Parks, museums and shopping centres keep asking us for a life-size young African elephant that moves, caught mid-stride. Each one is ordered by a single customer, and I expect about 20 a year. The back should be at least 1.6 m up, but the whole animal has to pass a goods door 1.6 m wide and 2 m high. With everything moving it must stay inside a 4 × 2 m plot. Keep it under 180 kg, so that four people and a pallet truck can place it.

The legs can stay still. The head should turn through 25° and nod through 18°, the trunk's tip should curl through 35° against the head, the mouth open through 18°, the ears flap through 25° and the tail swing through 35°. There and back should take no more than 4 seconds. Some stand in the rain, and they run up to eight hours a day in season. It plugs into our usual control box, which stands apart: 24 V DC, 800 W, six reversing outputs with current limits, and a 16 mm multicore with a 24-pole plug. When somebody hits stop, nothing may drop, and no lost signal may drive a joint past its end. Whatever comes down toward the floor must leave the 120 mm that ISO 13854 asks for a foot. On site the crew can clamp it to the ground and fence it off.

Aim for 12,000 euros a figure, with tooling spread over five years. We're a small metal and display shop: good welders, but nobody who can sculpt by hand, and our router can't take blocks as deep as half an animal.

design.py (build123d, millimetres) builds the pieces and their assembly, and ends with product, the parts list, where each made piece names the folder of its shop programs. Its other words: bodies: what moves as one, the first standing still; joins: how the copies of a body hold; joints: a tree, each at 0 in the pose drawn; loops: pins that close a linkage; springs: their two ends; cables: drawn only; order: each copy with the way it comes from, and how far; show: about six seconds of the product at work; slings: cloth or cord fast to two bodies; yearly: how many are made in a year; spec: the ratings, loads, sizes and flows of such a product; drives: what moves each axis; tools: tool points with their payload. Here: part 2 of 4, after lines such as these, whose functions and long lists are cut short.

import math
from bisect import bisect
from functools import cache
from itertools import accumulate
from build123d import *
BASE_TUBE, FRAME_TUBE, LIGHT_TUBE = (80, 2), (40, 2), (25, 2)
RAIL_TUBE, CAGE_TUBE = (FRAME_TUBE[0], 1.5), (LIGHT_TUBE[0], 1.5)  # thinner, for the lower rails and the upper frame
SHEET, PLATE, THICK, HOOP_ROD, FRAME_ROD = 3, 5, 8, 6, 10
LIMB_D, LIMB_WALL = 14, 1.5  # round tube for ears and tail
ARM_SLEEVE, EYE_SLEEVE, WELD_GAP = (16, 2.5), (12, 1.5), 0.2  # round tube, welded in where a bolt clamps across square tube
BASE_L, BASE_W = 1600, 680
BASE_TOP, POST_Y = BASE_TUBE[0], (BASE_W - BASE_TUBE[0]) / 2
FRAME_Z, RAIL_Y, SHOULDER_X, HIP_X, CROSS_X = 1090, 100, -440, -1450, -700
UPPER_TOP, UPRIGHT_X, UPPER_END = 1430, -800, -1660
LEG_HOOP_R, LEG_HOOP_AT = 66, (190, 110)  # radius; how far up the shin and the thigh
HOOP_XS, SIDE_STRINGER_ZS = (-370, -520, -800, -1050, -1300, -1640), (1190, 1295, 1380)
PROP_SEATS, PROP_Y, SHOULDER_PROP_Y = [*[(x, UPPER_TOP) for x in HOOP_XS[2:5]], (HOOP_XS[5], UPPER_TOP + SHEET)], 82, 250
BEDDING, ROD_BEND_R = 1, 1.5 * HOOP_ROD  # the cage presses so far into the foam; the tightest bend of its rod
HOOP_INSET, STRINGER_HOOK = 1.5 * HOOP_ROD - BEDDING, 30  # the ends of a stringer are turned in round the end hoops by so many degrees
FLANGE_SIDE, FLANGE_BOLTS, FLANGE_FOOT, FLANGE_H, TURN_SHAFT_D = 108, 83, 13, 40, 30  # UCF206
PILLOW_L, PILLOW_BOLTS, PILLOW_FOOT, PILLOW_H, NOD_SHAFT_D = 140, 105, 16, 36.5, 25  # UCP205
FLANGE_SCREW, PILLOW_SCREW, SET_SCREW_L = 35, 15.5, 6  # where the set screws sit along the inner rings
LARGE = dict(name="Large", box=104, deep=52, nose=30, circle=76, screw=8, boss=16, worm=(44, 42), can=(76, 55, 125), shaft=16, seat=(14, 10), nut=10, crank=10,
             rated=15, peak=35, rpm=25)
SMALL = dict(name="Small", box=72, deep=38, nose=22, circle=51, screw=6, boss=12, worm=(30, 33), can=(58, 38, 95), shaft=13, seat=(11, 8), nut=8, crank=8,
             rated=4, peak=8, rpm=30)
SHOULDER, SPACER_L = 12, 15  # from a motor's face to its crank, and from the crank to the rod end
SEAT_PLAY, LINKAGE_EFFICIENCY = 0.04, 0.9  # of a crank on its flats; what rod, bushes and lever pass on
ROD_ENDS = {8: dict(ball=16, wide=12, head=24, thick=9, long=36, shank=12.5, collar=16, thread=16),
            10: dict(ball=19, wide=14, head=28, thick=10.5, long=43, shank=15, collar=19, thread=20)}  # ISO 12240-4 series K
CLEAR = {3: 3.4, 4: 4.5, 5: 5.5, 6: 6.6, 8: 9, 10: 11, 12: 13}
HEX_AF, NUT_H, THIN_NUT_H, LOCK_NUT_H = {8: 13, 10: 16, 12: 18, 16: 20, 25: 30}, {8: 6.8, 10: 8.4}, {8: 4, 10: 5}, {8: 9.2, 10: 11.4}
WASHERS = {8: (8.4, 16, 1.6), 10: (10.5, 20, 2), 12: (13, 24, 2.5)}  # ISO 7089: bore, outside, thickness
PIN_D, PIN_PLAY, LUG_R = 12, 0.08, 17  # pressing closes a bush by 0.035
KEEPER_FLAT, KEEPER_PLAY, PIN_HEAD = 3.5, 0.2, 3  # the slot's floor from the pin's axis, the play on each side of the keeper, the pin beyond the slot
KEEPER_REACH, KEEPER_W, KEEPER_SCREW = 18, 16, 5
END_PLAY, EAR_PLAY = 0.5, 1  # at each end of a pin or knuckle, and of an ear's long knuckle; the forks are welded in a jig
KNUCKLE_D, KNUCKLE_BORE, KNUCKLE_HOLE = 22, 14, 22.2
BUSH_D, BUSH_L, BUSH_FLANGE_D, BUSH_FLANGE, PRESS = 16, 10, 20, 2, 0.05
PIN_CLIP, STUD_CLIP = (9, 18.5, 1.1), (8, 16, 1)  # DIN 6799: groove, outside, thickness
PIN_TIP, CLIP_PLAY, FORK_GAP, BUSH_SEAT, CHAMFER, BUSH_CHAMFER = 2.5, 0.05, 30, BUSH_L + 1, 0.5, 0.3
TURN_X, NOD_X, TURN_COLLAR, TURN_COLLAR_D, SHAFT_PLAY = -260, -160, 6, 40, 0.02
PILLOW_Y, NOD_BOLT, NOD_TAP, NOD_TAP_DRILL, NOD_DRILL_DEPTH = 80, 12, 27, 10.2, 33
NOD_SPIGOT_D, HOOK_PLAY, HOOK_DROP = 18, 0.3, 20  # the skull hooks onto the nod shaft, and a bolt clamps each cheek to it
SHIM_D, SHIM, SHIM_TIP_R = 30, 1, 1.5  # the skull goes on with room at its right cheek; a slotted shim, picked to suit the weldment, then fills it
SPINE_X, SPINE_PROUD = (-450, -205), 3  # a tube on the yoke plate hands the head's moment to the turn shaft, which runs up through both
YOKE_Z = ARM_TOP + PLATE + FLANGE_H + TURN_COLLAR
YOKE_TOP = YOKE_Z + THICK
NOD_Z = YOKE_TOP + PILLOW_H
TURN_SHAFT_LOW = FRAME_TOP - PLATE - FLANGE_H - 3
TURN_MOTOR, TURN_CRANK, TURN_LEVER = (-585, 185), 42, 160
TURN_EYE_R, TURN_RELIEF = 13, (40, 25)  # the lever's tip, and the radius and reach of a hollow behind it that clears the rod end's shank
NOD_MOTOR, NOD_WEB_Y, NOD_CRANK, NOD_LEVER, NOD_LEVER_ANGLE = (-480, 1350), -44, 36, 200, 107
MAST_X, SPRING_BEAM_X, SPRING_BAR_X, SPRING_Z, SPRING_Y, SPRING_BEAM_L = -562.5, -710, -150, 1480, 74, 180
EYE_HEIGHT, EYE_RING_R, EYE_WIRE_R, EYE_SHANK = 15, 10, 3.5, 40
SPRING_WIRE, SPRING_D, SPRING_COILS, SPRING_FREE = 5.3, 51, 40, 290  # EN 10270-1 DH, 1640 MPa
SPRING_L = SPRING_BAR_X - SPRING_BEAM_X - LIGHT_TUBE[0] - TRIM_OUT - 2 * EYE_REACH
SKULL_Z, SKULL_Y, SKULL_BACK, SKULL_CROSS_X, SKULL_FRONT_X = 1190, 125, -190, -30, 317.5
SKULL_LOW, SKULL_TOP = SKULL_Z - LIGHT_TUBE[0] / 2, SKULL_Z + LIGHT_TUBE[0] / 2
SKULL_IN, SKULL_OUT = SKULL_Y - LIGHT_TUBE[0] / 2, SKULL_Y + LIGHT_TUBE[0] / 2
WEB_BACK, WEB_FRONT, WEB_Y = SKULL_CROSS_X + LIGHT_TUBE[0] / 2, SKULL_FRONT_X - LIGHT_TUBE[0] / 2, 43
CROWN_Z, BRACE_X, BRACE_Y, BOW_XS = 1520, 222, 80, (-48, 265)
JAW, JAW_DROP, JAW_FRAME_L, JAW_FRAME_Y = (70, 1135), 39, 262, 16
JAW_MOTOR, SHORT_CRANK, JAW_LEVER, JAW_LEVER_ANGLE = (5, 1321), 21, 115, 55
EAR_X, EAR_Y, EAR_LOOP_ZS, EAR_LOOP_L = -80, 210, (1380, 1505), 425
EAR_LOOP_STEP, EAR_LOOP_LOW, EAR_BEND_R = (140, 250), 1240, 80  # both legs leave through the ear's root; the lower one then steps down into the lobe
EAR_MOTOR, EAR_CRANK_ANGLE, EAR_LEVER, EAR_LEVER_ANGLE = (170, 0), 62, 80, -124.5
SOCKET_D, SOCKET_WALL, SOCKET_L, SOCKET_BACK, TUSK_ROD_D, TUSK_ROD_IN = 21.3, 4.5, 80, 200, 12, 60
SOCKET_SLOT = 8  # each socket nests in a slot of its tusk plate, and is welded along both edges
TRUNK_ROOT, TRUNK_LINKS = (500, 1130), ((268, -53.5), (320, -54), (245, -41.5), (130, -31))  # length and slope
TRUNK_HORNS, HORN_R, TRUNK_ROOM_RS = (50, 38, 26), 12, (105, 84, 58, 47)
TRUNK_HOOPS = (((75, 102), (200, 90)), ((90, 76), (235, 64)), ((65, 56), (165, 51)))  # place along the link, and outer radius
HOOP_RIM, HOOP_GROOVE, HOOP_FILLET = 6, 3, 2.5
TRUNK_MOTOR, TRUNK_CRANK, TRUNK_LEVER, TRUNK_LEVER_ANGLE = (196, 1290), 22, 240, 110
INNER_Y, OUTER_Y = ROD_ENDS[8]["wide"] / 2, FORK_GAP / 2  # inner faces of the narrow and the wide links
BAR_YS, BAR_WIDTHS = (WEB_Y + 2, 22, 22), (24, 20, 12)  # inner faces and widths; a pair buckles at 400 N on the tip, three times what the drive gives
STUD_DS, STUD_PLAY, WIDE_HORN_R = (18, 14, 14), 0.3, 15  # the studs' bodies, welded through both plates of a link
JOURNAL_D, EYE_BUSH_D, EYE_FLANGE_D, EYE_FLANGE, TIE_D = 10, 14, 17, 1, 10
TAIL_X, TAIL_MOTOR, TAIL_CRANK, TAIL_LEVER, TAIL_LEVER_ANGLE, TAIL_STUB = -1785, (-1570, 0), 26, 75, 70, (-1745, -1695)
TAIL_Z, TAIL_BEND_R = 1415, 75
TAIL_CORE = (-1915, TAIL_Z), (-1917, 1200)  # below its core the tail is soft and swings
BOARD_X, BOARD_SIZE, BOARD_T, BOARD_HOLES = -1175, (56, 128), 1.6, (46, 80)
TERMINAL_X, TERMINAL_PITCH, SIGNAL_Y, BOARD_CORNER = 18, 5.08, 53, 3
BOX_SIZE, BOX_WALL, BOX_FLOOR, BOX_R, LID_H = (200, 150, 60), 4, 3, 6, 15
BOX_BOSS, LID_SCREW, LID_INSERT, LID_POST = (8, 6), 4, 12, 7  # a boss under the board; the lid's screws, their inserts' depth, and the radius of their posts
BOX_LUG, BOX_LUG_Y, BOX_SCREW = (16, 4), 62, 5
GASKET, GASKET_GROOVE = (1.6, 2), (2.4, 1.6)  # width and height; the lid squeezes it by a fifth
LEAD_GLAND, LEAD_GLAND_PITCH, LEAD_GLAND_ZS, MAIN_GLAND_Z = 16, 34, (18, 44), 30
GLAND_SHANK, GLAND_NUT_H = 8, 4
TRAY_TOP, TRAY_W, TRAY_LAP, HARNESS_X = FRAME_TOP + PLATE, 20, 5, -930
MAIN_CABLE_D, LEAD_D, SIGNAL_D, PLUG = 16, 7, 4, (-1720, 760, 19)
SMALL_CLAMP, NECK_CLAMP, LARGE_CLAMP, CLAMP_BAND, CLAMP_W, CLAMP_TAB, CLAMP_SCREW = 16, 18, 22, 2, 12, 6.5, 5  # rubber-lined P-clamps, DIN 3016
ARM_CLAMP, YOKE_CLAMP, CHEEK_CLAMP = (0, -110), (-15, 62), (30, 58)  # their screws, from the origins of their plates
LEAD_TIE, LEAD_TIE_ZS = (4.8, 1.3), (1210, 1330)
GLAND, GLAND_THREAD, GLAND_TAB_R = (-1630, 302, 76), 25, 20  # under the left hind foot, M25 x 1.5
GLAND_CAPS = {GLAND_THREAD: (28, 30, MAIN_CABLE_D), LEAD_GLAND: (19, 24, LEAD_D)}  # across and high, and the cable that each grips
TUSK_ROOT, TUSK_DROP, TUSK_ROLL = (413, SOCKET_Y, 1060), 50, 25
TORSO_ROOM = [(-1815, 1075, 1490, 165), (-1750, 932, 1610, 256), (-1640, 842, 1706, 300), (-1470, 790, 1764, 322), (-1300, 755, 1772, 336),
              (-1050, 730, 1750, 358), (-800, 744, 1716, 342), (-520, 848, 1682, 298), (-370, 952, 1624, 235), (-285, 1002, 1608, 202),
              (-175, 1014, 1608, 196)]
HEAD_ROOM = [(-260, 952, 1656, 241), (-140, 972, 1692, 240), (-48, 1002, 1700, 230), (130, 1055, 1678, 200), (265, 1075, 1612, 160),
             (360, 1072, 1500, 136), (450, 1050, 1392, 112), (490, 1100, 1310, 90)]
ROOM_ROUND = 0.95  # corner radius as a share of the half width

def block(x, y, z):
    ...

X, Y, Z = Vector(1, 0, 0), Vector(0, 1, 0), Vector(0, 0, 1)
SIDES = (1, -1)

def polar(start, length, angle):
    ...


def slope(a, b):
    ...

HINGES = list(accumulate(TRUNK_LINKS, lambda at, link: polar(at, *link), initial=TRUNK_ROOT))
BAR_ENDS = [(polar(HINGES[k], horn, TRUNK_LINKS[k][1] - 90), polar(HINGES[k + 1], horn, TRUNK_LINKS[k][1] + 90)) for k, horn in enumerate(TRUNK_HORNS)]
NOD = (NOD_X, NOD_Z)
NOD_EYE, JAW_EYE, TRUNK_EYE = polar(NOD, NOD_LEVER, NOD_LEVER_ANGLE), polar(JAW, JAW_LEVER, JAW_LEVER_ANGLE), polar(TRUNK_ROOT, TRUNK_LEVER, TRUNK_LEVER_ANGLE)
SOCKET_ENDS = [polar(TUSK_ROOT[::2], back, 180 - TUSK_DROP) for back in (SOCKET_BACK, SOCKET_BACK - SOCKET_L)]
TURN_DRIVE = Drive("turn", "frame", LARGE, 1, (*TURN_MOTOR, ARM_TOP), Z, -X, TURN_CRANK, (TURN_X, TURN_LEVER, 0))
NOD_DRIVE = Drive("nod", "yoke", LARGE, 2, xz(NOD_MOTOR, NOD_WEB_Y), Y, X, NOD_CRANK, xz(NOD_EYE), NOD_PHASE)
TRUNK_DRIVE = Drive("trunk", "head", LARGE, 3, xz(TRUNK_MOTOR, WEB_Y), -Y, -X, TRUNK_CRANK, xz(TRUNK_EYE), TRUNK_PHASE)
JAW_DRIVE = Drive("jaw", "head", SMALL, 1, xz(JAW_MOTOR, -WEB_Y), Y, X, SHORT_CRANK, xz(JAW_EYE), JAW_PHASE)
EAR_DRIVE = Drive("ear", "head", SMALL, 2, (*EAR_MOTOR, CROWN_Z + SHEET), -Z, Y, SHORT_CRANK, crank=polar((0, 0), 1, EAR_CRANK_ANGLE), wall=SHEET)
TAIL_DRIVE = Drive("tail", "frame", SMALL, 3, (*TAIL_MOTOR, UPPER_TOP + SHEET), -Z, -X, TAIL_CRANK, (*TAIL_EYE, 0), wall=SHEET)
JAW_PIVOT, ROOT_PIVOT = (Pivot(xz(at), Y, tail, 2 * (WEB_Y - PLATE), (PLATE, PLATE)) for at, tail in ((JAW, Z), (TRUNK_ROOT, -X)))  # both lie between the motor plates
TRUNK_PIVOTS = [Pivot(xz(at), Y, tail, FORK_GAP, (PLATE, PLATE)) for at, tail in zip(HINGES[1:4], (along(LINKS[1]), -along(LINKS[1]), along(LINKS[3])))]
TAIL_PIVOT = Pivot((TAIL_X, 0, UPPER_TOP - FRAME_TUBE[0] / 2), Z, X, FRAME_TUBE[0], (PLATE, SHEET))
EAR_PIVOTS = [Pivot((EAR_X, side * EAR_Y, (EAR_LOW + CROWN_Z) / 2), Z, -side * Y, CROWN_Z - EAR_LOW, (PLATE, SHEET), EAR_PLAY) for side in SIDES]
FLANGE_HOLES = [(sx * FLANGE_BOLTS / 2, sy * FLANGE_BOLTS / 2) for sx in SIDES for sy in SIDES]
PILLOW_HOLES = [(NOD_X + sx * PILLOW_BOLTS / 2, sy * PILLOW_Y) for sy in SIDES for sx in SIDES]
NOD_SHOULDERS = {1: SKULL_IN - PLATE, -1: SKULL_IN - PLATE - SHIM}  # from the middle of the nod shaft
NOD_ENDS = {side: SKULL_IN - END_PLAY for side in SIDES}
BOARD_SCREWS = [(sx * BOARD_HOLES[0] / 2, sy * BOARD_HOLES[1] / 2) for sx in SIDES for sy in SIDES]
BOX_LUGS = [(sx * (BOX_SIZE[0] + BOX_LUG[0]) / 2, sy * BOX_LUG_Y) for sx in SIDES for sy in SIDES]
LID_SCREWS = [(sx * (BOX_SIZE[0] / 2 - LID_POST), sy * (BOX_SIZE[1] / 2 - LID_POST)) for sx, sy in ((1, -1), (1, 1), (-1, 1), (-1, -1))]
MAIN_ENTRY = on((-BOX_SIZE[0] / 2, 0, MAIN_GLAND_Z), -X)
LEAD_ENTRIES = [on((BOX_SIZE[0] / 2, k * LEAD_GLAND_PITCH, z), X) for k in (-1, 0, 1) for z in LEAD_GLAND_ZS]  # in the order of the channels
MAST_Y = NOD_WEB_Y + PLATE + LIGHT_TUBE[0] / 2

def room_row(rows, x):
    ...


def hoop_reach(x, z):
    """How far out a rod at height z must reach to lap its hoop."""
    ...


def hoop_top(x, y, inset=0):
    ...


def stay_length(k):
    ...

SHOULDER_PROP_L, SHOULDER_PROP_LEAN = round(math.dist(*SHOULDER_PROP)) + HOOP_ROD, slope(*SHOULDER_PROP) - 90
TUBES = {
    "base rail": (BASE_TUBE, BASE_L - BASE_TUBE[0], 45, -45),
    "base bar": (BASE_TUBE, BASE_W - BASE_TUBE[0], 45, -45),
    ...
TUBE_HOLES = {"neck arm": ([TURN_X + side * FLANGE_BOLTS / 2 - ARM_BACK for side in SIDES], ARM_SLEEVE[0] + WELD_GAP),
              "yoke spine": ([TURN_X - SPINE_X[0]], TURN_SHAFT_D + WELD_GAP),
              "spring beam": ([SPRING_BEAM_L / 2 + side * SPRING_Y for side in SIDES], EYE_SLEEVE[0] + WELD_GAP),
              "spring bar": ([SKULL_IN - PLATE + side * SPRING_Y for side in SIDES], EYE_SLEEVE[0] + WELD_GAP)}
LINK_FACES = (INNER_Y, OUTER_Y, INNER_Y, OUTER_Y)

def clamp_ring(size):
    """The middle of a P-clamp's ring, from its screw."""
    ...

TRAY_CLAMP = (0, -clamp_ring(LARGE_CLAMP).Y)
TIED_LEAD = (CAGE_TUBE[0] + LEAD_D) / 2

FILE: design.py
# Tapped holes in plate, in each piece's own axes: thickness, and (x, y, size) of each.
TAPPED = {"Board tray": (PLATE, [*[(0, side * BOX_LUG_Y, BOX_SCREW) for side in SIDES], (*TRAY_CLAMP, CLAMP_SCREW)]),
          "Turn motor plate": (PLATE, [(*ARM_CLAMP, CLAMP_SCREW)]), "Yoke plate": (THICK, [(*YOKE_CLAMP, CLAMP_SCREW)]),
          "Skull cheek": (PLATE, [(*CHEEK_CLAMP, CLAMP_SCREW)]),
          "Jaw motor plate": (PLATE, [(p.screw.position.X - JAW_MOTOR[0], p.screw.position.Z - JAW_MOTOR[1], KEEPER_SCREW) for p in (JAW_PIVOT, ROOT_PIVOT)]),
          "Link plate 2": (PLATE, [(x, 0, KEEPER_SCREW) for x in (KEEPER_REACH, TRUNK_LINKS[1][0] - KEEPER_REACH)]),
          "Link plate 4": (PLATE, [(KEEPER_REACH, 0, KEEPER_SCREW)]), "Tail lug": (PLATE, [(KEEPER_REACH, 0, KEEPER_SCREW)]),
          "Ear lug": (PLATE, [(0, -KEEPER_REACH, KEEPER_SCREW)])}


# ---------------------------------------------------------------- sawn tube and bar

def sawn(name):
    (side, wall), length, start, end = TUBES[name]
    with BuildPart() as tube:
        with BuildSketch(Plane.YZ.offset(-side)):
            RectangleRounded(side, side, 2 * wall)
            RectangleRounded(side - 2 * wall, side - 2 * wall, wall, mode=Mode.SUBTRACT)
        extrude(amount=length + 2 * side)
        split(bisect_by=Plane((0, 0, 0), z_dir=(*polar((0, 0), 1, -start), 0)), keep=Keep.TOP)
        split(bisect_by=Plane((length, 0, 0), z_dir=(*polar((0, 0), 1, -end), 0)), keep=Keep.BOTTOM)
    return tube.part


def drilled(name):
    places, d = TUBE_HOLES[name]
    with BuildPart() as tube:
        add(sawn(name))
        with Locations(*[(x, 0) for x in places]):
            Hole(d / 2)
    return tube.part


def round_bar(d, length, wall=None):
    with BuildPart() as bar:
        with BuildSketch():
            Circle(d / 2)
            if wall:
                Circle(d / 2 - wall, mode=Mode.SUBTRACT)
        extrude(amount=length)
    return bar.part


def make_base_rail():
    return sawn("base rail")


def make_base_bar():
    return sawn("base bar")


def make_left_fore_shin():
    return sawn("left fore shin")


def make_left_fore_thigh():
    return sawn("left fore thigh")


def make_right_fore_shin():
    return sawn("right fore shin")


def make_right_fore_thigh():
    return sawn("right fore thigh")


def make_left_hind_shin():
    return sawn("left hind shin")


def make_left_hind_thigh():
    return sawn("left hind thigh")


def make_right_hind_shin():
    return sawn("right hind shin")


def make_right_hind_thigh():
    return sawn("right hind thigh")


def make_girdle_bar():
    return sawn("girdle bar")


def make_lower_rail():
    return sawn("lower rail")


def make_lower_cross():
    return sawn("lower cross")


def make_upright():
    return sawn("upright")


def make_upper_rail():
    return sawn("upper rail")


def make_upper_cross():
    return sawn("upper cross")


def make_tail_stub():
    return sawn("tail stub")


def make_mast():
    return sawn("mast")


def make_spring_arm():
    return sawn("spring arm")


def make_skull_rail():
    return sawn("skull rail")


def make_skull_cross():
    return sawn("skull cross")


def make_skull_front():
    return sawn("skull front")


def make_skull_brace():
    return sawn("skull brace")


def make_neck_arm():
    return drilled("neck arm")


def make_yoke_spine():
    return drilled("yoke spine")


def make_spring_beam():
    return drilled("spring beam")


def make_spring_bar():
    return drilled("spring bar")


def make_hoop_stay_1():
    return round_bar(HOOP_ROD, stay_length(0))


def make_hoop_stay_2():
    return round_bar(HOOP_ROD, stay_length(1))


def make_hoop_stay_3():
    return round_bar(HOOP_ROD, stay_length(2))


def make_hoop_stay_4():
    return round_bar(HOOP_ROD, stay_length(3))


def make_hoop_stay_5():
    return round_bar(HOOP_ROD, stay_length(4))


def make_shoulder_prop():
    with BuildPart() as rod:
        add(Pos(0, 0, -HOOP_ROD) * round_bar(HOOP_ROD, SHOULDER_PROP_L + HOOP_ROD))
        split(bisect_by=Plane.XY.rotated((SHOULDER_PROP_LEAN, 0, 0)))
    return rod.part


def make_link_tie():
    return round_bar(TIE_D, FORK_GAP)


def make_arm_sleeve():
    return round_bar(ARM_SLEEVE[0], FRAME_TUBE[0], ARM_SLEEVE[1])


def make_eye_sleeve():
    return round_bar(EYE_SLEEVE[0], LIGHT_TUBE[0], EYE_SLEEVE[1])


def make_tusk_socket():
    return round_bar(SOCKET_D, SOCKET_L, SOCKET_WALL)


def make_tusk_rod():
    return round_bar(TUSK_ROD_D, SOCKET_BACK + TUSK_ROD_IN)


# ---------------------------------------------------------------- bent rod and tube

def bent(path, d, wall=None):
    with BuildPart() as rod:
        with BuildSketch(Plane(path @ 0, z_dir=path % 0)):
            Circle(d / 2)
            if wall:
                Circle(d / 2 - wall, mode=Mode.SUBTRACT)
        sweep(path=path)
    return rod.part


def cornered(points, radius):
    with BuildLine() as path:
        FilletPolyline(*points, radius=radius)
    return path.wire()


def half_hoop_path(x):
    """The upper or the lower half of a torso hoop, about the hoop's middle."""
    _, floor, roof, half = room_row(TORSO_ROOM, x)
    wide, high = half - HOOP_INSET, (roof - floor) / 2 - HOOP_INSET
    return cornered([(wide, 0), (wide, high), (-wide, high), (-wide, 0)], round(ROOM_ROUND * half - HOOP_INSET))


def stringer_path(column, outward):
    """Lies on the outside of all six hoops: on their floor, roof or side, as column says. It is bent over each, and hooked round the first and the last."""
    seats = [(x, room_row(TORSO_ROOM, x)[column] - outward * HOOP_INSET) for x in HOOP_XS[::-1]]
    slopes = [slope(a, b) for a, b in zip(seats, seats[1:])]
    slopes = [slopes[0] + outward * STRINGER_HOOK, *slopes, slopes[-1] - outward * STRINGER_HOOK]
    points = []
    for seat, before, after in zip(seats, slopes, slopes[1:]):
        rounding = ROD_BEND_R / math.cos(math.radians(after - before) / 2) - ROD_BEND_R
        points.append(polar(seat, HOOP_ROD + rounding, (before + after) / 2 + 90 * outward))
    return cornered([polar(points[0], -2.5 * HOOP_ROD, slopes[0]), *points, polar(points[-1], 2.5 * HOOP_ROD, slopes[-1])], ROD_BEND_R)


def prop_path(k):
    """From flank to flank over the upper rails, with a hat between them whose corners lap the hoop's crown."""
    x, seat = PROP_SEATS[k]
    low = seat + HOOP_ROD / 2
    top = round(hoop_top(x, PROP_Y - ROD_BEND_R, ROD_BEND_R)) + ROD_BEND_R
    half = [(hoop_reach(x, low), low), (PROP_Y, low), (PROP_Y, top)]
    return cornered([*half, *[(-y, z) for y, z in half[::-1]]], ROD_BEND_R)


def bow_path(x):
    """Springs from both skull rails and arches over under the head's foam."""
    _, _, roof, half = room_row(HEAD_ROOM, x)
    wide, top, foot = half - HOOP_ROD / 2 + BEDDING, roof - HOOP_ROD / 2 + BEDDING, SKULL_OUT
    radius, heel = round(ROOM_ROUND * half) - 2, ROD_BEND_R
    with BuildLine() as path:
        for side in SIDES:
            Line((side * foot, SKULL_Z), (side * (wide - heel), SKULL_Z))
            RadiusArc((side * (wide - heel), SKULL_Z), (side * wide, SKULL_Z + heel), -side * heel)
            Line((side * wide, SKULL_Z + heel), (side * wide, top - radius))
            RadiusArc((side * wide, top - radius), (side * (wide - radius), top), -side * radius)
        Line((wide - radius, top), (radius - wide, top))
    return path.wire()


def ring_path(radius, chord):
    """A hoop whose first end crosses it as a chord, to be welded to a post."""
    heel = ROD_BEND_R
    centre = math.sqrt((radius - heel) ** 2 - (chord - heel) ** 2), chord - heel
    first, last = slope((0, 0), centre), math.degrees(math.asin((chord + HOOP_ROD + 3) / radius)) - 360
    with BuildLine() as path:
        Line((HOOP_ROD + 2 - math.sqrt(radius ** 2 - (chord + HOOP_ROD / 2) ** 2), chord), (centre[0], chord))
        RadiusArc((centre[0], chord), polar((0, 0), radius, first), heel)
        ThreePointArc(*[polar((0, 0), radius, angle) for angle in (first, (first + last) / 2, last)])
    return path.wire()


def leg_hoop_path():
    return ring_path(LEG_HOOP_R, (FRAME_TUBE[0] + HOOP_ROD) / 2)


def hairpin_path(length, half):
    """Both ends butt on a knuckle at the origin. The welder files them to its round; here they are square"""
    with BuildLine() as path:
        Line((KNUCKLE_D / 2, -half), (length - half, -half))
        ThreePointArc((length - half, -half), (length, 0), (length - half, half))
        Line((length - half, half), (KNUCKLE_D / 2, half))
    return path.wire()


def ear_loop_path():
    """Both ends butt on the knuckle, the upper one at the origin."""
    leg, low = EAR_LOOP_ZS[0] - EAR_LOOP_ZS[1], EAR_LOOP_LOW - EAR_LOOP_ZS[1]
    return cornered([(KNUCKLE_D / 2, leg), (EAR_LOOP_STEP[0], leg), (EAR_LOOP_STEP[1], low), (EAR_LOOP_L, low), (EAR_LOOP_L, 0), (KNUCKLE_D / 2, 0)], EAR_BEND_R)


def jaw_frame_path():
    return hairpin_path(JAW_FRAME_L, JAW_FRAME_Y)


def tail_core_path():
    return cornered([(-KNUCKLE_D / 2, 0), *[(x - TAIL_X, z - TAIL_Z) for x, z in TAIL_CORE]], TAIL_BEND_R)


def make_half_hoop_1():
    return bent(half_hoop_path(HOOP_XS[0]), HOOP_ROD)


def make_half_hoop_2():
    return bent(half_hoop_path(HOOP_XS[1]), HOOP_ROD)


def make_half_hoop_3():
    return bent(half_hoop_path(HOOP_XS[2]), HOOP_ROD)


def make_half_hoop_4():
    return bent(half_hoop_path(HOOP_XS[3]), HOOP_ROD)


def make_half_hoop_5():
    return bent(half_hoop_path(HOOP_XS[4]), HOOP_ROD)


def make_half_hoop_6():
    return bent(half_hoop_path(HOOP_XS[5]), HOOP_ROD)


def make_hoop_prop_1():
    return bent(prop_path(0), HOOP_ROD)


def make_hoop_prop_2():
    return bent(prop_path(1), HOOP_ROD)


def make_hoop_prop_3():
    return bent(prop_path(2), HOOP_ROD)


def make_hoop_prop_4():
    return bent(prop_path(3), HOOP_ROD)


def make_head_bow_1():
    return bent(bow_path(BOW_XS[0]), HOOP_ROD)


def make_head_bow_2():
    return bent(bow_path(BOW_XS[1]), HOOP_ROD)


def make_back_stringer():
    return bent(stringer_path(2, 1), HOOP_ROD)


def make_belly_stringer():
    return bent(stringer_path(1, -1), HOOP_ROD)


def make_side_stringer():
    return bent(stringer_path(3, 1), HOOP_ROD)


def make_leg_hoop():
    return bent(leg_hoop_path(), HOOP_ROD)


def make_ear_loop():
    return bent(ear_loop_path(), LIMB_D, LIMB_WALL)


def make_jaw_frame():
    return bent(jaw_frame_path(), FRAME_ROD)


def make_tail_core():
    """The welder runs a bead over its free end, so that no edge cuts the foam; here the end is open"""
    return bent(tail_core_path(), LIMB_D, LIMB_WALL)


# ---------------------------------------------------------------- laser-cut plate

def belt(*wheels):
    """The face inside a belt that runs anticlockwise round wheels (x, y, radius): 0 is a sharp corner, a negative radius a hollow one."""
    runs = []
    for (x0, y0, r0), (x1, y1, r1) in zip(wheels, wheels[1:] + wheels[:1]):
        outward = slope((x0, y0), (x1, y1)) + math.degrees(math.asin((r0 - r1) / math.dist((x0, y0), (x1, y1)))) - 90
        runs.append(Edge.make_line(polar((x0, y0), r0, outward), polar((x1, y1), r1, outward)))
    arcs = [Edge.make_tangent_arc(a @ 1, a % 1, b @ 0) for a, b in zip(runs, runs[1:] + runs[:1]) if (a @ 1 - b @ 0).length > 0.01]
    return Face(Wire(runs + arcs))


def rounded(length, width, r):
    """The wheels of a rectangle with round corners."""
    return [(sx * (length / 2 - r), sy * (width / 2 - r), r) for sx, sy in ((1, -1), (1, 1), (-1, 1), (-1, -1))]


def plate(thickness, wheels, holes=(), windows=(), origin=(0, 0), tapped=None):
    """holes: (x, y, diameter); tapped: the piece's name in TAPPED."""
    holes = [*holes, *[(origin[0] + x, origin[1] + y, size) for x, y, size in (TAPPED[tapped][1] if tapped else ())]]
    with BuildPart() as part:
        with BuildSketch(Plane((-origin[0], -origin[1], 0))):
            add(belt(*wheels))
            for window in windows:
                add(belt(*window), mode=Mode.SUBTRACT)
            for x, y, d in holes:
                with Locations((x, y)):
                    Circle(d / 2, mode=Mode.SUBTRACT)
        extrude(amount=thickness)
    return part.part


def motor_holes(drive):
    flat = (lambda p: (p.X, p.Y)) if drive.axis.Z else (lambda p: (p.X, p.Z))
    return [(*flat(drive.at), drive.motor["nose"] + 0.5), *[(*flat(screw.position), CLEAR[drive.motor["screw"]]) for screw in drive.screws]]


def make_bearing_plate():
    x, y = FLANGE_SIDE / 2 - 6, FLANGE_BOLTS / 2 + 10
    return plate(PLATE, [(x, -y, 6), (x, y, 6), (-x, y, 6), (-x, -y, 6)], [(0, 0, TURN_SHAFT_D + 6), *[(*at, CLEAR[10]) for at in FLANGE_HOLES]])


def make_turn_motor_plate():
    x, y = TURN_MOTOR
    return plate(PLATE, [(x - 50, -48, 6), (x + 50, -48, 6), (x, y, 56)], motor_holes(TURN_DRIVE),
                 [[(x - 24, -4, 12), (x + 24, -4, 12), (x + 24, 4, 12), (x - 24, 4, 12)], [(x - 24, 100, 12), (x + 24, 100, 12), (x + 24, 116, 12), (x - 24, 116, 12)]],
                 TURN_MOTOR, "Turn motor plate")


def make_yoke_plate():
    front, back, wide = NOD_X + PILLOW_L / 2 - 4, NOD_X - PILLOW_L / 2 + 4, PILLOW_Y + 12
    relief = TURN_X - TURN_EYE_R - TURN_RELIEF[0], TURN_LEVER - TURN_RELIEF[1], -TURN_RELIEF[0]
    return plate(THICK, [(front, -wide, 8), (front, wide, 8), (back + 2, wide + 24, -16), (TURN_X, TURN_LEVER, TURN_EYE_R), relief,
                         (TURN_X - 70, 56, -30), (SPINE_X[0], 18, 8), (SPINE_X[0] - 30, MAST_Y + 40, -20), (MAST_X - 12, MAST_Y + 12, 8), (MAST_X - 12, MAST_Y - 16, 8),
                         (TURN_X - 30, MAST_Y - 54, -30), (back, -wide, 8)],
                 [(TURN_X, 0, TURN_SHAFT_D + WELD_GAP), (TURN_X, TURN_LEVER, 10.2), (NOD_X + 10, 0, 90), *[(*at, CLEAR[10]) for at in PILLOW_HOLES]],
                 origin=(TURN_X, 0), tapped="Yoke plate")


def make_yoke_web():
    back, top = MAST_X - 6, SPRING_Z - 30
    return plate(PLATE, [(back, YOKE_TOP, 0), (TURN_X + 25, YOKE_TOP, 0), (TURN_X + 20, YOKE_TOP + 10, 5), (*NOD_MOTOR, 56), (back + 8, top, 8)],
                 motor_holes(NOD_DRIVE), [[(-525, 1246, 16), (-345, 1242, 12), (-415, 1288, 12), (-525, 1278, 16)]], NOD_MOTOR)


def make_skull_cheek():
    """Goes onto its spigot of the nod shaft by a flared slot from behind, and drops until it hangs in the hook."""
    back, front, low, r = NOD_X - 26, SKULL_CROSS_X - 22, SKULL_LOW + 6, (NOD_SPIGOT_D + HOOK_PLAY) / 2
    tip = (NOD_X - r - back) / 2
    hook = [(back + tip, NOD_Z - 2, tip), (*NOD, -r), (NOD_X, NOD_Z - HOOK_DROP, -r), (back + 4, NOD_Z - HOOK_DROP - r - 8, 4)]
    return plate(PLATE, [(back + 4, low + 4, 4), (front - 4, low + 4, 4), (front - 20, NOD_Z, 20), (NOD_X + 38, CROWN_Z, 0), (back, CROWN_Z, 0), *hook],
                 [(NOD_X + 60, NOD_Z, 50)], [[(NOD_X + 4, 1348, 12), (NOD_X + 42, 1348, 12), (NOD_X + 10, 1440, 12)]], NOD, "Skull cheek")


def make_nod_lever():
    back, low = SPRING_BAR_X - LIGHT_TUBE[0] / 2, SPRING_Z - LIGHT_TUBE[0] / 2
    return plate(PLATE, [(*NOD_EYE, 14), (back + 20, low - 14, 4), (back + 22, low, 0), (back, low, 0), (back, low + 22, 0), (back - 14, low + 18, 4)],
                 [(*NOD_EYE, 10.2)], origin=NOD_EYE)


def make_crown_plate():
    half = [(BRACE_X + 8, BRACE_Y + 8, 10), (EAR_X + 75, 130, -35), (EAR_X, EAR_Y, LUG_R - 2), (NOD_X - 16, SKULL_IN - 2, 10)]
    return plate(SHEET, [*half, *[(x, -y, r) for x, y, r in half[::-1]]], [*motor_holes(EAR_DRIVE), *[(EAR_X, side * EAR_Y, PIN_D) for side in SIDES]],
                 [[(95, -45, 20), (95, 45, 20), (-125, 55, 20), (-125, -55, 20)]], (EAR_X, 0))


def make_ear_lug():
    inner = SKULL_Y - EAR_Y - 4
    return plate(PLATE, [(-22, inner, 3), (18, inner, 3), (0, 0, LUG_R - 2)], [(0, 0, PIN_D)], tapped="Ear lug")


def web_plate(drive, top, windows, tapped=None):
    """Runs from the skull's cross tube round the jaw's hinge and the front tube to the trunk's root; top: the wheels of its upper edge."""
    low, horn, (side, wall) = SKULL_LOW + 3, BAR_ENDS[0][0], LIGHT_TUBE
    keel = [(WEB_BACK, SKULL_TOP - 3, 0), (WEB_BACK, low, 0), (JAW[0] - 50, low - 20, -20), (*JAW, LUG_R), (JAW[0] + 50, low - 24, -20),
            (WEB_FRONT - 70, low - 74, -60), (*horn, WIDE_HORN_R), (*TRUNK_ROOT, LUG_R), (SKULL_FRONT_X, SKULL_Z, 34)]
    c = side / 2 - 2 * wall
    tube = [(SKULL_FRONT_X + u * c, SKULL_Z + v * c, 2 * wall + WELD_GAP) for u, v in ((1, -1), (1, 1), (-1, 1), (-1, -1))]
    holes = [*motor_holes(drive), (*JAW, PIN_D), (*TRUNK_ROOT, PIN_D), (*horn, STUD_DS[0] + STUD_PLAY)]
    return plate(PLATE, keel + top, holes, [tube, *windows], (drive.at.X, drive.at.Z), tapped)


def make_trunk_motor_plate():
    x, z = TRUNK_MOTOR
    return web_plate(TRUNK_DRIVE, [(SKULL_FRONT_X - 10, SKULL_Z + 58, -20), (x, z, 52), (x - 95, SKULL_TOP + 22, -25)],
                     [[(x - 35, SKULL_Z + 14, 14), (x + 65, SKULL_Z + 14, 14), (x + 50, SKULL_Z + 36, 14)]])


def make_jaw_motor_plate():
    return web_plate(JAW_DRIVE, [(JAW_MOTOR[0] + 95, SKULL_TOP + 22, -25), (*JAW_MOTOR, 38)],
                     [[(15, SKULL_Z + 16, 14), (40, SKULL_Z + 16, 14), (15, SKULL_Z + 62, 14)]], "Jaw motor plate")


def tusk_plate_wheels(room=0):
    rear, front = (polar(end, way * 3, -TUSK_DROP) for end, way in zip(SOCKET_ENDS, (-1, 1)))
    return [(rear[0] - 6, SKULL_LOW, 3 + room), (*front, 13 + room), (SKULL_FRONT_X + 14, SKULL_TOP + 2, 3 + room), (*rear, 13 + room)]


def make_tusk_plate():
    """Caps the skull's front tube and laps the rail beside it."""
    r = 1
    ends = [polar(end, way * (WELD_GAP - r), -TUSK_DROP) for end, way in zip(SOCKET_ENDS, (-1, 1))]
    slot = [(*polar(ends[k], side * (SOCKET_SLOT / 2 - r), 90 - TUSK_DROP), r) for k, side in ((0, -1), (1, -1), (1, 1), (0, 1))]
    return plate(THICK, tusk_plate_wheels(), windows=[slot], origin=(SKULL_FRONT_X, SKULL_Z))


def on_link(k, point):
    return polar((0, 0), math.dist(HINGES[k], point), slope(HINGES[k], point) - TRUNK_LINKS[k][1])


def link_plate(k, hinge_hole, tapped=None):
    """Side plate of a trunk link: a horn above its first hinge is pulled by one pair of bars, a horn below its second pulls another."""
    length, hollow = TRUNK_LINKS[k][0], LUG_R + 20
    wheels, holes = [(0, 0, LUG_R)], [(0, 0, hinge_hole), (length, 0, hinge_hole)]
    if k < 2:
        lower = on_link(k, BAR_ENDS[k + 1][0])
        wheels += [(length - 55, -hollow, -20), (*lower, HORN_R)]
        holes.append((*lower, STUD_DS[k + 1] + STUD_PLAY))
    upper = on_link(k, BAR_ENDS[k - 1][1] if k else TRUNK_EYE)
    wheels += [(length, 0, LUG_R), (55 if k else -20, hollow, -20), (*upper, WIDE_HORN_R if k == 1 else HORN_R)]
    return plate(PLATE, wheels, [*holes, (*upper, STUD_DS[k - 1] + STUD_PLAY if k else 8.4)], tapped=tapped)


def make_link_plate_1():
    return link_plate(0, KNUCKLE_HOLE)


def make_link_plate_2():
    return link_plate(1, PIN_D, "Link plate 2")


def make_link_plate_3():
    return link_plate(2, KNUCKLE_HOLE)


def tip_link_wheels():
    return [(0, 0, LUG_R), (TRUNK_LINKS[3][0], 0, 9), (*on_link(3, BAR_ENDS[2][1]), HORN_R)]


def make_link_plate_4():
    return plate(PLATE, tip_link_wheels(), [(0, 0, PIN_D), (*on_link(3, BAR_ENDS[2][1]), STUD_DS[2] + STUD_PLAY)], tapped="Link plate 4")


def trunk_hoop(k, end):
    """A closed ring with one upright spoke, whose hub fills the space between the plates of link k; those and the coupling bars pass through its two windows."""
    radius = TRUNK_HOOPS[k][end][1]
    with BuildSketch() as windows:
        Circle(radius - HOOP_RIM)
        Rectangle(2 * INNER_Y, 2 * radius, mode=Mode.SUBTRACT)
        Rectangle(2 * LINK_FACES[k], 2 * LUG_R, mode=Mode.SUBTRACT)
        fillet(windows.vertices(), HOOP_FILLET)
    with BuildPart() as part:
        with BuildSketch():
            Circle(radius)
            add(windows.sketch, mode=Mode.SUBTRACT)
        extrude(amount=PLATE)
    return part.part


def make_trunk_hoop_1():
    return trunk_hoop(0, 0)


def make_trunk_hoop_2():
    return trunk_hoop(1, 0)


def make_trunk_hoop_3():
    return trunk_hoop(2, 0)


def make_front_hoop_1():
    return trunk_hoop(0, 1)


def make_front_hoop_2():
    return trunk_hoop(1, 1)


def make_front_hoop_3():
    return trunk_hoop(2, 1)


def make_pin_keeper():
    """Its straight edge lies on the floor of the pin's slot."""
    half = KEEPER_W / 2
    return plate(SHEET, [(KEEPER_FLAT + 1, 1 - half, 1), (KEEPER_REACH, 0, half), (KEEPER_FLAT + 1, half - 1, 1)], [(KEEPER_REACH, 0, CLEAR[KEEPER_SCREW])])


def coupling_bar(k):
    length, waist = math.dist(*BAR_ENDS[k]), BAR_WIDTHS[k] / 2 + 15
    return plate(PLATE, [(0, 0, HORN_R), (28, -waist, -15), (length - 28, -waist, -15), (length, 0, HORN_R), (length - 28, waist, -15), (28, waist, -15)],
                 [(0, 0, EYE_BUSH_D), (length, 0, EYE_BUSH_D)])


def make_coupling_bar_1():
    return coupling_bar(0)


def make_coupling_bar_2():
    return coupling_bar(1)


def make_coupling_bar_3():
    return coupling_bar(2)


def lever(length):
    return plate(PLATE, [(0, 0, LUG_R), (length, 0, 11)], [(0, 0, KNUCKLE_HOLE), (length, 0, 8.2)])


def make_jaw_lever():
    return lever(JAW_LEVER)


def make_ear_lever():
    return lever(EAR_LEVER)


def make_tail_lever():
    return lever(TAIL_LEVER)

def make_tail_deck():
    front, back = TAIL_MOTOR[0] + 36, UPPER_END + 10
    return plate(SHEET, [(front, -RAIL_Y, 8), (front, RAIL_Y, 8), (back, RAIL_Y, 8), (TAIL_X, 0, LUG_R), (back, -RAIL_Y, 8)],
                 [*motor_holes(TAIL_DRIVE), (TAIL_X, 0, PIN_D)], [[(TAIL_MOTOR[0] - 60, -60, 12), (TAIL_MOTOR[0] - 60, 60, 12), (TAIL_STUB[1] + 22, 40, 12),
                                                                   (TAIL_STUB[1] + 22, -40, 12)]], (TAIL_X, 0))


def make_tail_lug():
    length = TAIL_STUB[1] - TAIL_X - 10
    return plate(PLATE, [(0, 0, LUG_R - 2), (length, -10, 3), (length, 10, 3)], [(0, 0, PIN_D)], tapped="Tail lug")


def make_board_tray():
    """A strap across the lower rails: two carry the junction box, and a third the clamp of the harness."""
    return plate(PLATE, rounded(TRAY_W, 2 * (RAIL_Y + TRAY_LAP), 3), tapped="Board tray")


def make_gland_tab():
    reach, r = -BASE_L - GLAND[0], GLAND_TAB_R
    return plate(THICK, [(reach, -r, 0), (reach, r, 0), (0, 0, r)], [(0, 0, GLAND_THREAD)])


def crank(motor, throw, thread, play=SEAT_PLAY):
    """Broached to fit the two flats of the motor's shaft, and clamped there by a nut and washer; the crank pin's hole is tapped."""
    d, flats = motor["seat"]
    with BuildPart() as part:
        with BuildSketch():
            add(belt((0, 0, d / 2 + motor["crank"]), (throw, 0, 1.4 * thread)))
            with Locations((throw, 0)):
                Circle(thread / 2, mode=Mode.SUBTRACT)
        extrude(amount=motor["crank"])
        with BuildSketch():
            Circle((d + play) / 2)
            Rectangle(flats + play, 2 * d, mode=Mode.INTERSECT)
        extrude(amount=motor["crank"], mode=Mode.SUBTRACT)
    return part.part


def make_turn_crank():
    return crank(LARGE, TURN_CRANK, 10)


def make_nod_crank():
    return crank(LARGE, NOD_CRANK, 10)


def make_trunk_crank():
    return crank(LARGE, TRUNK_CRANK, 8)


def make_short_crank():
    return crank(SMALL, SHORT_CRANK, 8)


def make_tail_crank():
    return crank(SMALL, TAIL_CRANK, 8)


# ---------------------------------------------------------------- turned pieces

def turned(*profile):
    """Revolves (diameter, z) points about Z."""
    with BuildPart() as part:
        with BuildSketch(Plane.XZ):
            Polygon(*[(d / 2, z) for d, z in profile], align=None)
        revolve(axis=Axis.Z)
    return part.part


def knuckle(length):
    seat, c, cone = BUSH_SEAT, CHAMFER, 0.3 * (BUSH_D - KNUCKLE_BORE)
    return turned((KNUCKLE_D - 2 * c, 0), (KNUCKLE_D, c), (KNUCKLE_D, length - c), (KNUCKLE_D - 2 * c, length), (BUSH_D + 2 * c, length), (BUSH_D, length - c),
                  (BUSH_D, length - seat), (KNUCKLE_BORE, length - seat - cone), (KNUCKLE_BORE, seat + cone), (BUSH_D, seat), (BUSH_D, c), (BUSH_D + 2 * c, 0))


def make_trunk_knuckle():
    return knuckle(TRUNK_PIVOTS[0].knuckle_l)


def make_tail_knuckle():
    return knuckle(TAIL_PIVOT.knuckle_l)


def make_jaw_knuckle():
    return knuckle(JAW_PIVOT.knuckle_l)


def make_ear_knuckle():
    return knuckle(EAR_PIVOTS[0].knuckle_l)


def bush(bore, d, length, flange_d, flange):
    c = BUSH_CHAMFER
    return turned((bore, -length), (d + PRESS - 2 * c, -length), (d + PRESS, c - length), (d + PRESS, 0), (flange_d, 0), (flange_d, flange), (bore + 2 * c, flange), (bore, flange - c))


def make_pivot_bush():
    return bush(PIN_D, BUSH_D, BUSH_L, BUSH_FLANGE_D, BUSH_FLANGE)


def make_eye_bush():
    return bush(JOURNAL_D, EYE_BUSH_D, PLATE, EYE_FLANGE_D, EYE_FLANGE)


def clip_end(d, z, clip):
    """A groove for an E-clip from z, and the chamfered tip beyond it."""
    groove, top = clip[0], z + clip[2] + CLIP_PLAY
    return [(d, z), (groove, z), (groove, top), (d, top), (d, top + PIN_TIP - CHAMFER), (d - 2 * CHAMFER, top + PIN_TIP), (0, top + PIN_TIP)]


def pin(span):
    """z = 0 is the outer face of its first lug; the keeper's slot lies under that, toward X."""
    d, slot_w = PIN_D - PIN_PLAY, SHEET + 2 * KEEPER_PLAY
    head = KEEPER_PLAY - slot_w - PIN_HEAD
    with BuildPart() as part:
        add(turned((0, head), (d - 2 * CHAMFER, head), (d, head + CHAMFER), *clip_end(d, span, PIN_CLIP)))
        with Locations((KEEPER_FLAT, 0, -SHEET / 2)):
            Box(d, 2 * d, slot_w, align=(Align.MIN, Align.CENTER, Align.CENTER), mode=Mode.SUBTRACT)
    return part.part


def make_trunk_pin():
    return pin(TRUNK_PIVOTS[0].span)


def make_tail_pin():
    return pin(TAIL_PIVOT.span)


def make_jaw_pin():
    return pin(JAW_PIVOT.span)


def make_ear_pin():
    return pin(EAR_PIVOTS[0].span)


def stud(k):
    """Welded through both plates of a link; the two bars of pair k turn on its ends."""
    shoulder, journal = BAR_YS[k] - EYE_FLANGE, JOURNAL_D - PIN_PLAY
    end = [(STUD_DS[k], shoulder - CHAMFER), (STUD_DS[k] - 2 * CHAMFER, shoulder), (journal, shoulder), *clip_end(journal, BAR_YS[k] + PLATE + END_PLAY, STUD_CLIP)]
    return turned(*[(d, -z) for d, z in end[::-1]], *end)


def make_wide_stud():
    return stud(0)


def make_narrow_stud():
    return stud(1)


def spacer_sizes(size):
    """Across the foot on the crank, the tip at the ball, and the bore."""
    return 2 * size + 2, ROD_ENDS[size]["ball"] - 5, size + 0.2


def spacer(size):
    foot, tip, bore = spacer_sizes(size)
    return turned((bore, 0), (foot, 0), (foot, SPACER_L - foot + tip), (tip, SPACER_L), (bore, SPACER_L))


def make_spacer_8():
    return spacer(8)


def make_spacer_10():
    return spacer(10)


def make_turn_shaft():
    low, top, d = TURN_SHAFT_LOW - YOKE_Z, THICK + FRAME_TUBE[0] + SPINE_PROUD, TURN_SHAFT_D - SHAFT_PLAY
    return turned((0, low), (d - 2, low), (d, low + 1), (d, -TURN_COLLAR), (TURN_COLLAR_D, -TURN_COLLAR), (TURN_COLLAR_D, 0), (d, 0), (d, top - 1), (d - 2, top), (0, top))


def make_nod_shaft():
    """A spigot at each end for the skull's hooks, tapped M12; each ends within its cheek, so that its bolt clamps it."""
    d, spigot = NOD_SHAFT_D - SHAFT_PLAY, NOD_SPIGOT_D

    def end(side):
        shoulder, tip = NOD_SHOULDERS[side], NOD_ENDS[side]
        profile = [(d, shoulder - CHAMFER), (d - 2 * CHAMFER, shoulder), (spigot, shoulder), (spigot, tip - CHAMFER), (spigot - 2 * CHAMFER, tip), (NOD_BOLT, tip),
                   (NOD_BOLT, tip - NOD_TAP), (NOD_TAP_DRILL, tip - NOD_TAP), (NOD_TAP_DRILL, tip - NOD_DRILL_DEPTH), (0, tip - NOD_DRILL_DEPTH - 0.3 * NOD_TAP_DRILL)]
        return [(dia, side * z) for dia, z in profile]
    return turned(*end(-1)[::-1], *end(1))


def make_balance_spring():
    return round_bar(SPRING_D, SPRING_L, SPRING_WIRE)


def make_junction_board():
    """Bare board: the main cable in, six motor leads out, with a two-way suppressor diode and a capacitor for each motor."""
    return plate(BOARD_T, rounded(*BOARD_SIZE, BOARD_CORNER), [(*at, 3.2) for at in BOARD_SCREWS])


# ---------------------------------------------------------------- bought parts

@cache
def hexagon(size, height, bore=0):
    with BuildPart() as part:
        with BuildSketch():
            RegularPolygon(HEX_AF[size] / 2, 6, major_radius=False)
            if bore:
                Circle(bore / 2, mode=Mode.SUBTRACT)
        extrude(amount=height)
    return part.part


def screw(size, length, head, key=0, key_depth=0):
    """head: a solid that stands on z = 0; key: across the flats of its socket."""
    with BuildPart() as part:
        add(head)
        Cylinder(size / 2, length, align=(Align.CENTER, Align.CENTER, Align.MAX))
        if key:
            with BuildSketch(Plane.XY.offset(head.bounding_box().max.Z)):
                RegularPolygon(key / 2, 6, major_radius=False)
            extrude(amount=-key_depth, mode=Mode.SUBTRACT)
    return part.part


@cache
def make_cap_screw(size, length):
    return screw(size, length, round_bar(HEX_AF[size], size), size - 2, size / 2)


@cache
def make_hex_bolt(size, length):
    return screw(size, length, hexagon(size, {10: 6.4, 12: 7.5}[size]))


@cache
def make_button_screw(size, length):
    d, h = 1.75 * size, 0.55 * size
    return screw(size, length, turned((0, 0), (d, 0), (d, 0.15 * h), (0.9 * d, 0.4 * h), (0.45 * d, h), (0, h)), size / 2 + 1, 0.6 * h)


def make_board_screw():
    return screw(3, 6, turned((0, 0), (5.6, 0), (5.6, 1.1), (3.2, 2.4), (0, 2.4)))


def make_lid_screw():
    return screw(LID_SCREW, 25, turned((0, 0), (8, 0), (8, 1.4), (4.9, 3.1), (0, 3.1)))


def make_set_screw():
    return screw(6, SET_SCREW_L, Pos(0, 0, -1) * round_bar(6, 1), 3, 2.3)


def make_nut(size):
    return hexagon(size, NUT_H[size], size)


def make_thin_nut(size):
    return hexagon(size, THIN_NUT_H[size], size)


@cache
def make_lock_nut(size):
    with BuildPart() as part:
        add(hexagon(size, NUT_H[size], size))
        add(round_bar(HEX_AF[size] - 1, LOCK_NUT_H[size], (HEX_AF[size] - 1 - size) / 2))
    return part.part


def make_washer(size):
    bore, d, thickness = WASHERS[size]
    return round_bar(d, thickness, (d - bore) / 2)


def make_nod_shim():
    """Its slot opens toward X, between two round tips that lead it onto the spigot."""
    bore = NOD_SPIGOT_D + HOOK_PLAY
    with BuildPart() as part:
        with BuildSketch() as outline:
            Circle(SHIM_D / 2)
            Circle(bore / 2, mode=Mode.SUBTRACT)
            Rectangle(SHIM_D, bore, align=(Align.MIN, Align.CENTER), mode=Mode.SUBTRACT)
            fillet(outline.vertices().group_by(Axis.X)[-1], SHIM_TIP_R)
        extrude(amount=SHIM)
    return part.part


@cache
def make_e_clip(groove, outside, thickness):
    with BuildPart() as part:
        with BuildSketch():
            Circle(outside / 2)
            Circle(groove / 2, mode=Mode.SUBTRACT)
            Rectangle(outside, 0.84 * groove, align=(Align.MIN, Align.CENTER), mode=Mode.SUBTRACT)
        extrude(amount=thickness)
    return part.part


def make_eye_bolt(length):
    with BuildPart() as part:
        add(screw(8, length, round_bar(14, 3)))
        with Locations((0, 0, EYE_HEIGHT)):
            Torus(EYE_RING_R, EYE_WIRE_R, rotation=(0, 90, 0))
    return part.part


@cache
def make_rod_end(size):
    end = ROD_ENDS[size]
    with BuildPart() as part:
        Cylinder(end["head"] / 2, end["thick"])
        add(Rot(0, 90, 0) * turned((0, end["ball"] / 2), (end["thick"] - 1, end["ball"] / 2), (end["shank"], end["head"] / 2 + 4), (end["shank"], end["long"] - 6),
                                   (end["collar"], end["long"] - 6), (end["collar"], end["long"]), (size, end["long"]), (size, end["long"] - end["thread"]),
                                   (0, end["long"] - end["thread"])))
        Sphere(end["ball"] / 2 + 0.02, mode=Mode.SUBTRACT)
    return part.part


@cache
def make_rod_end_ball(size):
    end = ROD_ENDS[size]
    with BuildPart() as part:
        Sphere(end["ball"] / 2)
        Box(end["head"], end["head"], end["wide"], mode=Mode.INTERSECT)
        Hole(size / 2 + 0.02)
    return part.part


def make_studding(rod):
    with BuildPart() as part:
        Cylinder(rod.size / 2, rod.cut, align=(Align.CENTER, Align.CENTER, Align.MAX))
    return part.part


def motor_bosses(motor):
    return [polar((0, 0), motor["circle"] / 2, 90 + 120 * k) for k in range(3)]


def motor_socket(motor):
    """Where the lead plugs in: at the can's end of the large motor, at the worm's end of the small one."""
    (offset, depth), (_, start, length) = motor["worm"], motor["can"]
    return (start + length + 10, -offset, -depth) if motor is LARGE else (-start - 10, -offset, -depth)


def make_gearmotor(motor):
    (offset, depth), (d, start, length) = motor["worm"], motor["can"]
    up, down = (Align.CENTER, Align.CENTER, Align.MIN), (Align.CENTER, Align.CENTER, Align.MAX)
    with BuildPart() as part:
        with BuildSketch(Plane.XY.offset(-motor["screw"])):
            Circle(motor["box"] / 2)
        extrude(amount=motor["screw"] - motor["deep"])
        with Locations((0, 0, 3)):
            Cylinder(motor["nose"] / 2, 15, align=down)
        with Locations(*motor_bosses(motor)):
            Cylinder(motor["boss"] / 2, 15, align=down)
        with Locations(Plane((0, -offset, -depth), z_dir=X)):
            add(turned((0, -start), (0.4 * d, -start), (0.4 * d, start - 12), (d - 6, start - 4), (d, start), (d, start + length - 6), (d - 12, start + length), (0, start + length)))
        with Locations(motor_socket(motor)):
            Box(12, 16, 14, align=(Align.MAX if motor is LARGE else Align.MIN, Align.CENTER, Align.CENTER))
        with Locations(*motor_bosses(motor)):
            Cylinder(motor["screw"] / 2, 2 * motor["screw"], align=down, mode=Mode.SUBTRACT)
        with Locations((0, 0, -25)):
            Cylinder(motor["shaft"] / 2 + 0.03, 30, align=up, mode=Mode.SUBTRACT)
    return part.part


def motor_thread(motor):
    return SHOULDER + motor["crank"] - 0.5, SHOULDER + motor["crank"] + motor["nut"] + 1


def make_motor_shaft(motor):
    (d, flats), (seat_end, tip) = motor["seat"], motor_thread(motor)
    with BuildPart() as part:
        add(turned((0, -24.9), (motor["shaft"], -24.9), (motor["shaft"], SHOULDER), (0, SHOULDER)))
        with BuildSketch(Plane.XY.offset(SHOULDER)):
            Circle(d / 2)
            Rectangle(flats, 2 * d, mode=Mode.INTERSECT)
        extrude(amount=seat_end - SHOULDER)
        with BuildSketch(Plane.XY.offset(seat_end)):
            Circle(motor["nut"] / 2)
        extrude(amount=tip - seat_end)
    return part.part


def make_flange_bearing():
    with BuildPart() as part:
        with BuildSketch():
            RectangleRounded(FLANGE_SIDE, FLANGE_SIDE, 12)
            with Locations(*FLANGE_HOLES):
                Circle(6, mode=Mode.SUBTRACT)
        extrude(amount=FLANGE_FOOT)
        add(turned((0, FLANGE_FOOT), (84, FLANGE_FOOT), (76, 30), (0, 30)))
        Hole((TURN_SHAFT_D + 2 * SET_SCREW_L) / 2 + 0.03)
    return part.part


def inner_ring(bore, z0, z1, screw_z):
    with BuildPart() as part:
        add(Pos(0, 0, z0) * round_bar(bore + 2 * SET_SCREW_L, z1 - z0, SET_SCREW_L))
        with Locations(Plane((0, 0, screw_z), z_dir=X)):
            Cylinder(3, bore, align=(Align.CENTER, Align.CENTER, Align.MIN), mode=Mode.SUBTRACT)
    return part.part


def make_flange_ring():
    return inner_ring(TURN_SHAFT_D, 2, FLANGE_H, FLANGE_SCREW)


def make_pillow_block():
    with BuildPart() as part:
        with BuildSketch():
            Circle(34)
            with Locations((0, -PILLOW_H)):
                Rectangle(68, PILLOW_H, align=(Align.CENTER, Align.MIN))
        extrude(amount=11, both=True)
        with BuildSketch(Plane.XZ.offset(PILLOW_H)):
            RectangleRounded(PILLOW_L, 38, 8)
            with GridLocations(PILLOW_BOLTS, 0, 2, 1):
                Circle(6.5, mode=Mode.SUBTRACT)
        extrude(amount=-PILLOW_FOOT)
        Hole(NOD_SHAFT_D / 2 + SET_SCREW_L + 0.03)
    return part.part


def make_pillow_ring():
    return inner_ring(NOD_SHAFT_D, -14, 20, PILLOW_SCREW)


def make_clamp(size):
    ring = clamp_ring(size)
    with BuildPart() as part:
        with BuildSketch(Plane.YZ):
            with Locations((ring.Y, ring.Z)):
                Circle(size / 2 + CLAMP_BAND)
                Circle(size / 2, mode=Mode.SUBTRACT)
            with Locations((-CLAMP_TAB, 0)):
                Rectangle(ring.Y + CLAMP_TAB - 1, CLAMP_BAND, align=(Align.MIN, Align.MIN))
        extrude(amount=CLAMP_W / 2, both=True)
        Cylinder(CLAMP_SCREW / 2 + 0.15, 2 * CLAMP_BAND, mode=Mode.SUBTRACT)
    return part.part


def make_lead_tie():
    """Round an upright and the lead on its face."""
    (side, wall), (width, strap) = CAGE_TUBE, LEAD_TIE
    c = side / 2 - 2 * wall
    wheels = [(c, -c, 2 * wall), (TIED_LEAD, 0, LEAD_D / 2), (c, c, 2 * wall), (-c, c, 2 * wall), (-c, -c, 2 * wall)]
    return plate(width, [(x, y, r + strap) for x, y, r in wheels], windows=[wheels])


@cache
def make_gland(size):
    """With a sealing ring under its hexagon, drawn as part of it"""
    d, high, cable_d = GLAND_CAPS[size]
    with BuildPart() as part:
        add(hexagon(size, 0.6 * high))
        add(turned((0, -GLAND_SHANK), (size, -GLAND_SHANK), (size, 0), (d, 0), (d, 0.8 * high), (0.75 * d, high), (0, high)))
        Hole(cable_d / 2 + 0.1)
    return part.part


def make_gland_nut(size):
    return hexagon(size, GLAND_NUT_H, size)


def box_room(inset):
    """The inside of the junction box, so far within its outer face; it runs round the corner posts, which leaves the lid's screws outside the seal."""
    x, y, r, post = BOX_SIZE[0] / 2 - LID_POST, BOX_SIZE[1] / 2 - LID_POST, BOX_R - inset, LID_POST + inset - BOX_WALL
    side = LID_POST - BOX_R
    step = math.sqrt((post + r + 1) ** 2 - side ** 2)
    corner = [(x + side, y - step, r), (x, y, -post), (x - step, y + side, r)]
    return [(sx * u, sy * v, radius) for sx, sy in ((1, -1), (1, 1), (-1, 1), (-1, -1)) for u, v, radius in corner[::sx * sy]]


def box_seal(width, height):
    return plate(height, box_room((BOX_WALL - width) / 2), windows=[box_room((BOX_WALL + width) / 2)])


def make_junction_box():
    """Flanged, with brass inserts for the lid and the board, and seven of its knock-outs open."""
    length, width, high = BOX_SIZE
    with BuildPart() as part:
        add(plate(high, rounded(length, width, BOX_R)))
        add(Pos(0, 0, BOX_FLOOR) * plate(high, box_room(BOX_WALL)), mode=Mode.SUBTRACT)
        for x, y in BOX_LUGS:
            root = math.copysign(length / 2 - 1, x)
            add(plate(BOX_LUG[1], [(root, y, BOX_LUG[0] / 2), (x, y, BOX_LUG[0] / 2)], [(x, y, CLEAR[BOX_SCREW])]))
        with BuildSketch(Plane.XY.offset(BOX_FLOOR)):
            with Locations(*BOARD_SCREWS):
                Circle(BOX_BOSS[0] / 2)
                Circle(3 / 2, mode=Mode.SUBTRACT)
        extrude(amount=BOX_BOSS[1])
        with Locations(*[(*at, high) for at in LID_SCREWS]):
            Hole(LID_SCREW / 2, LID_INSERT)
        for size, entries in ((GLAND_THREAD, [MAIN_ENTRY]), (LEAD_GLAND, LEAD_ENTRIES)):
            with Locations(*entries):
                Hole(size / 2 + 0.1, BOX_WALL + 1)
    return part.part


def make_box_lid():
    with BuildPart() as part:
        add(plate(LID_H, rounded(*BOX_SIZE[:2], BOX_R), [(*at, CLEAR[LID_SCREW]) for at in LID_SCREWS]))
        add([plate(LID_H - BOX_FLOOR, box_room(BOX_WALL)), box_seal(*GASKET_GROOVE)], mode=Mode.SUBTRACT)
    return part.part


def make_lid_gasket():
    """At its free height."""
    return box_seal(*GASKET)


def make_plug():
    """Keyed 24-pole round plug with a locking nut; the cable enters at z = 0."""
    return turned((0, 0), (22, 0), (26, 18), (32, 22), (32, 62), (38, 62), (38, 82), (28, 82), (28, 90), (0, 90))


# ---------------------------------------------------------------- foam
# A form is (its sculpted shapes, the zone that the piece takes of them, the hollows in it). Left pieces are drawn at +Y; right ones are mirrored.

FAR = 2500
LEFT, BELOW, ABOVE = block((-FAR, FAR), (0, FAR), (-FAR, FAR)), block((-FAR, FAR), (-FAR, FAR), (-FAR, 0)), block((-FAR, FAR), (-FAR, FAR), (0, FAR))


def foam(shapes, zone, hollows):
    with BuildPart() as part:
        add([shape & zone for shape in shapes], clean=False)
        if hollows:
            add(hollows, mode=Mode.SUBTRACT)
    return part.part


def mirrored(piece):
    with BuildPart() as part:
        add(piece.mirror(Plane.XZ), clean=False)
    return part.part


def base_seat():
    """The toes hang over the tubes of the base."""
    inner = BASE_W / 2 - BASE_TUBE[0]
    return block((-BASE_L, 0), (-10, BASE_W / 2), (0, BASE_TOP)) - block((BASE_TUBE[0] - BASE_L, -BASE_TUBE[0]), (-20, inner), (-10, 2 * BASE_TOP))
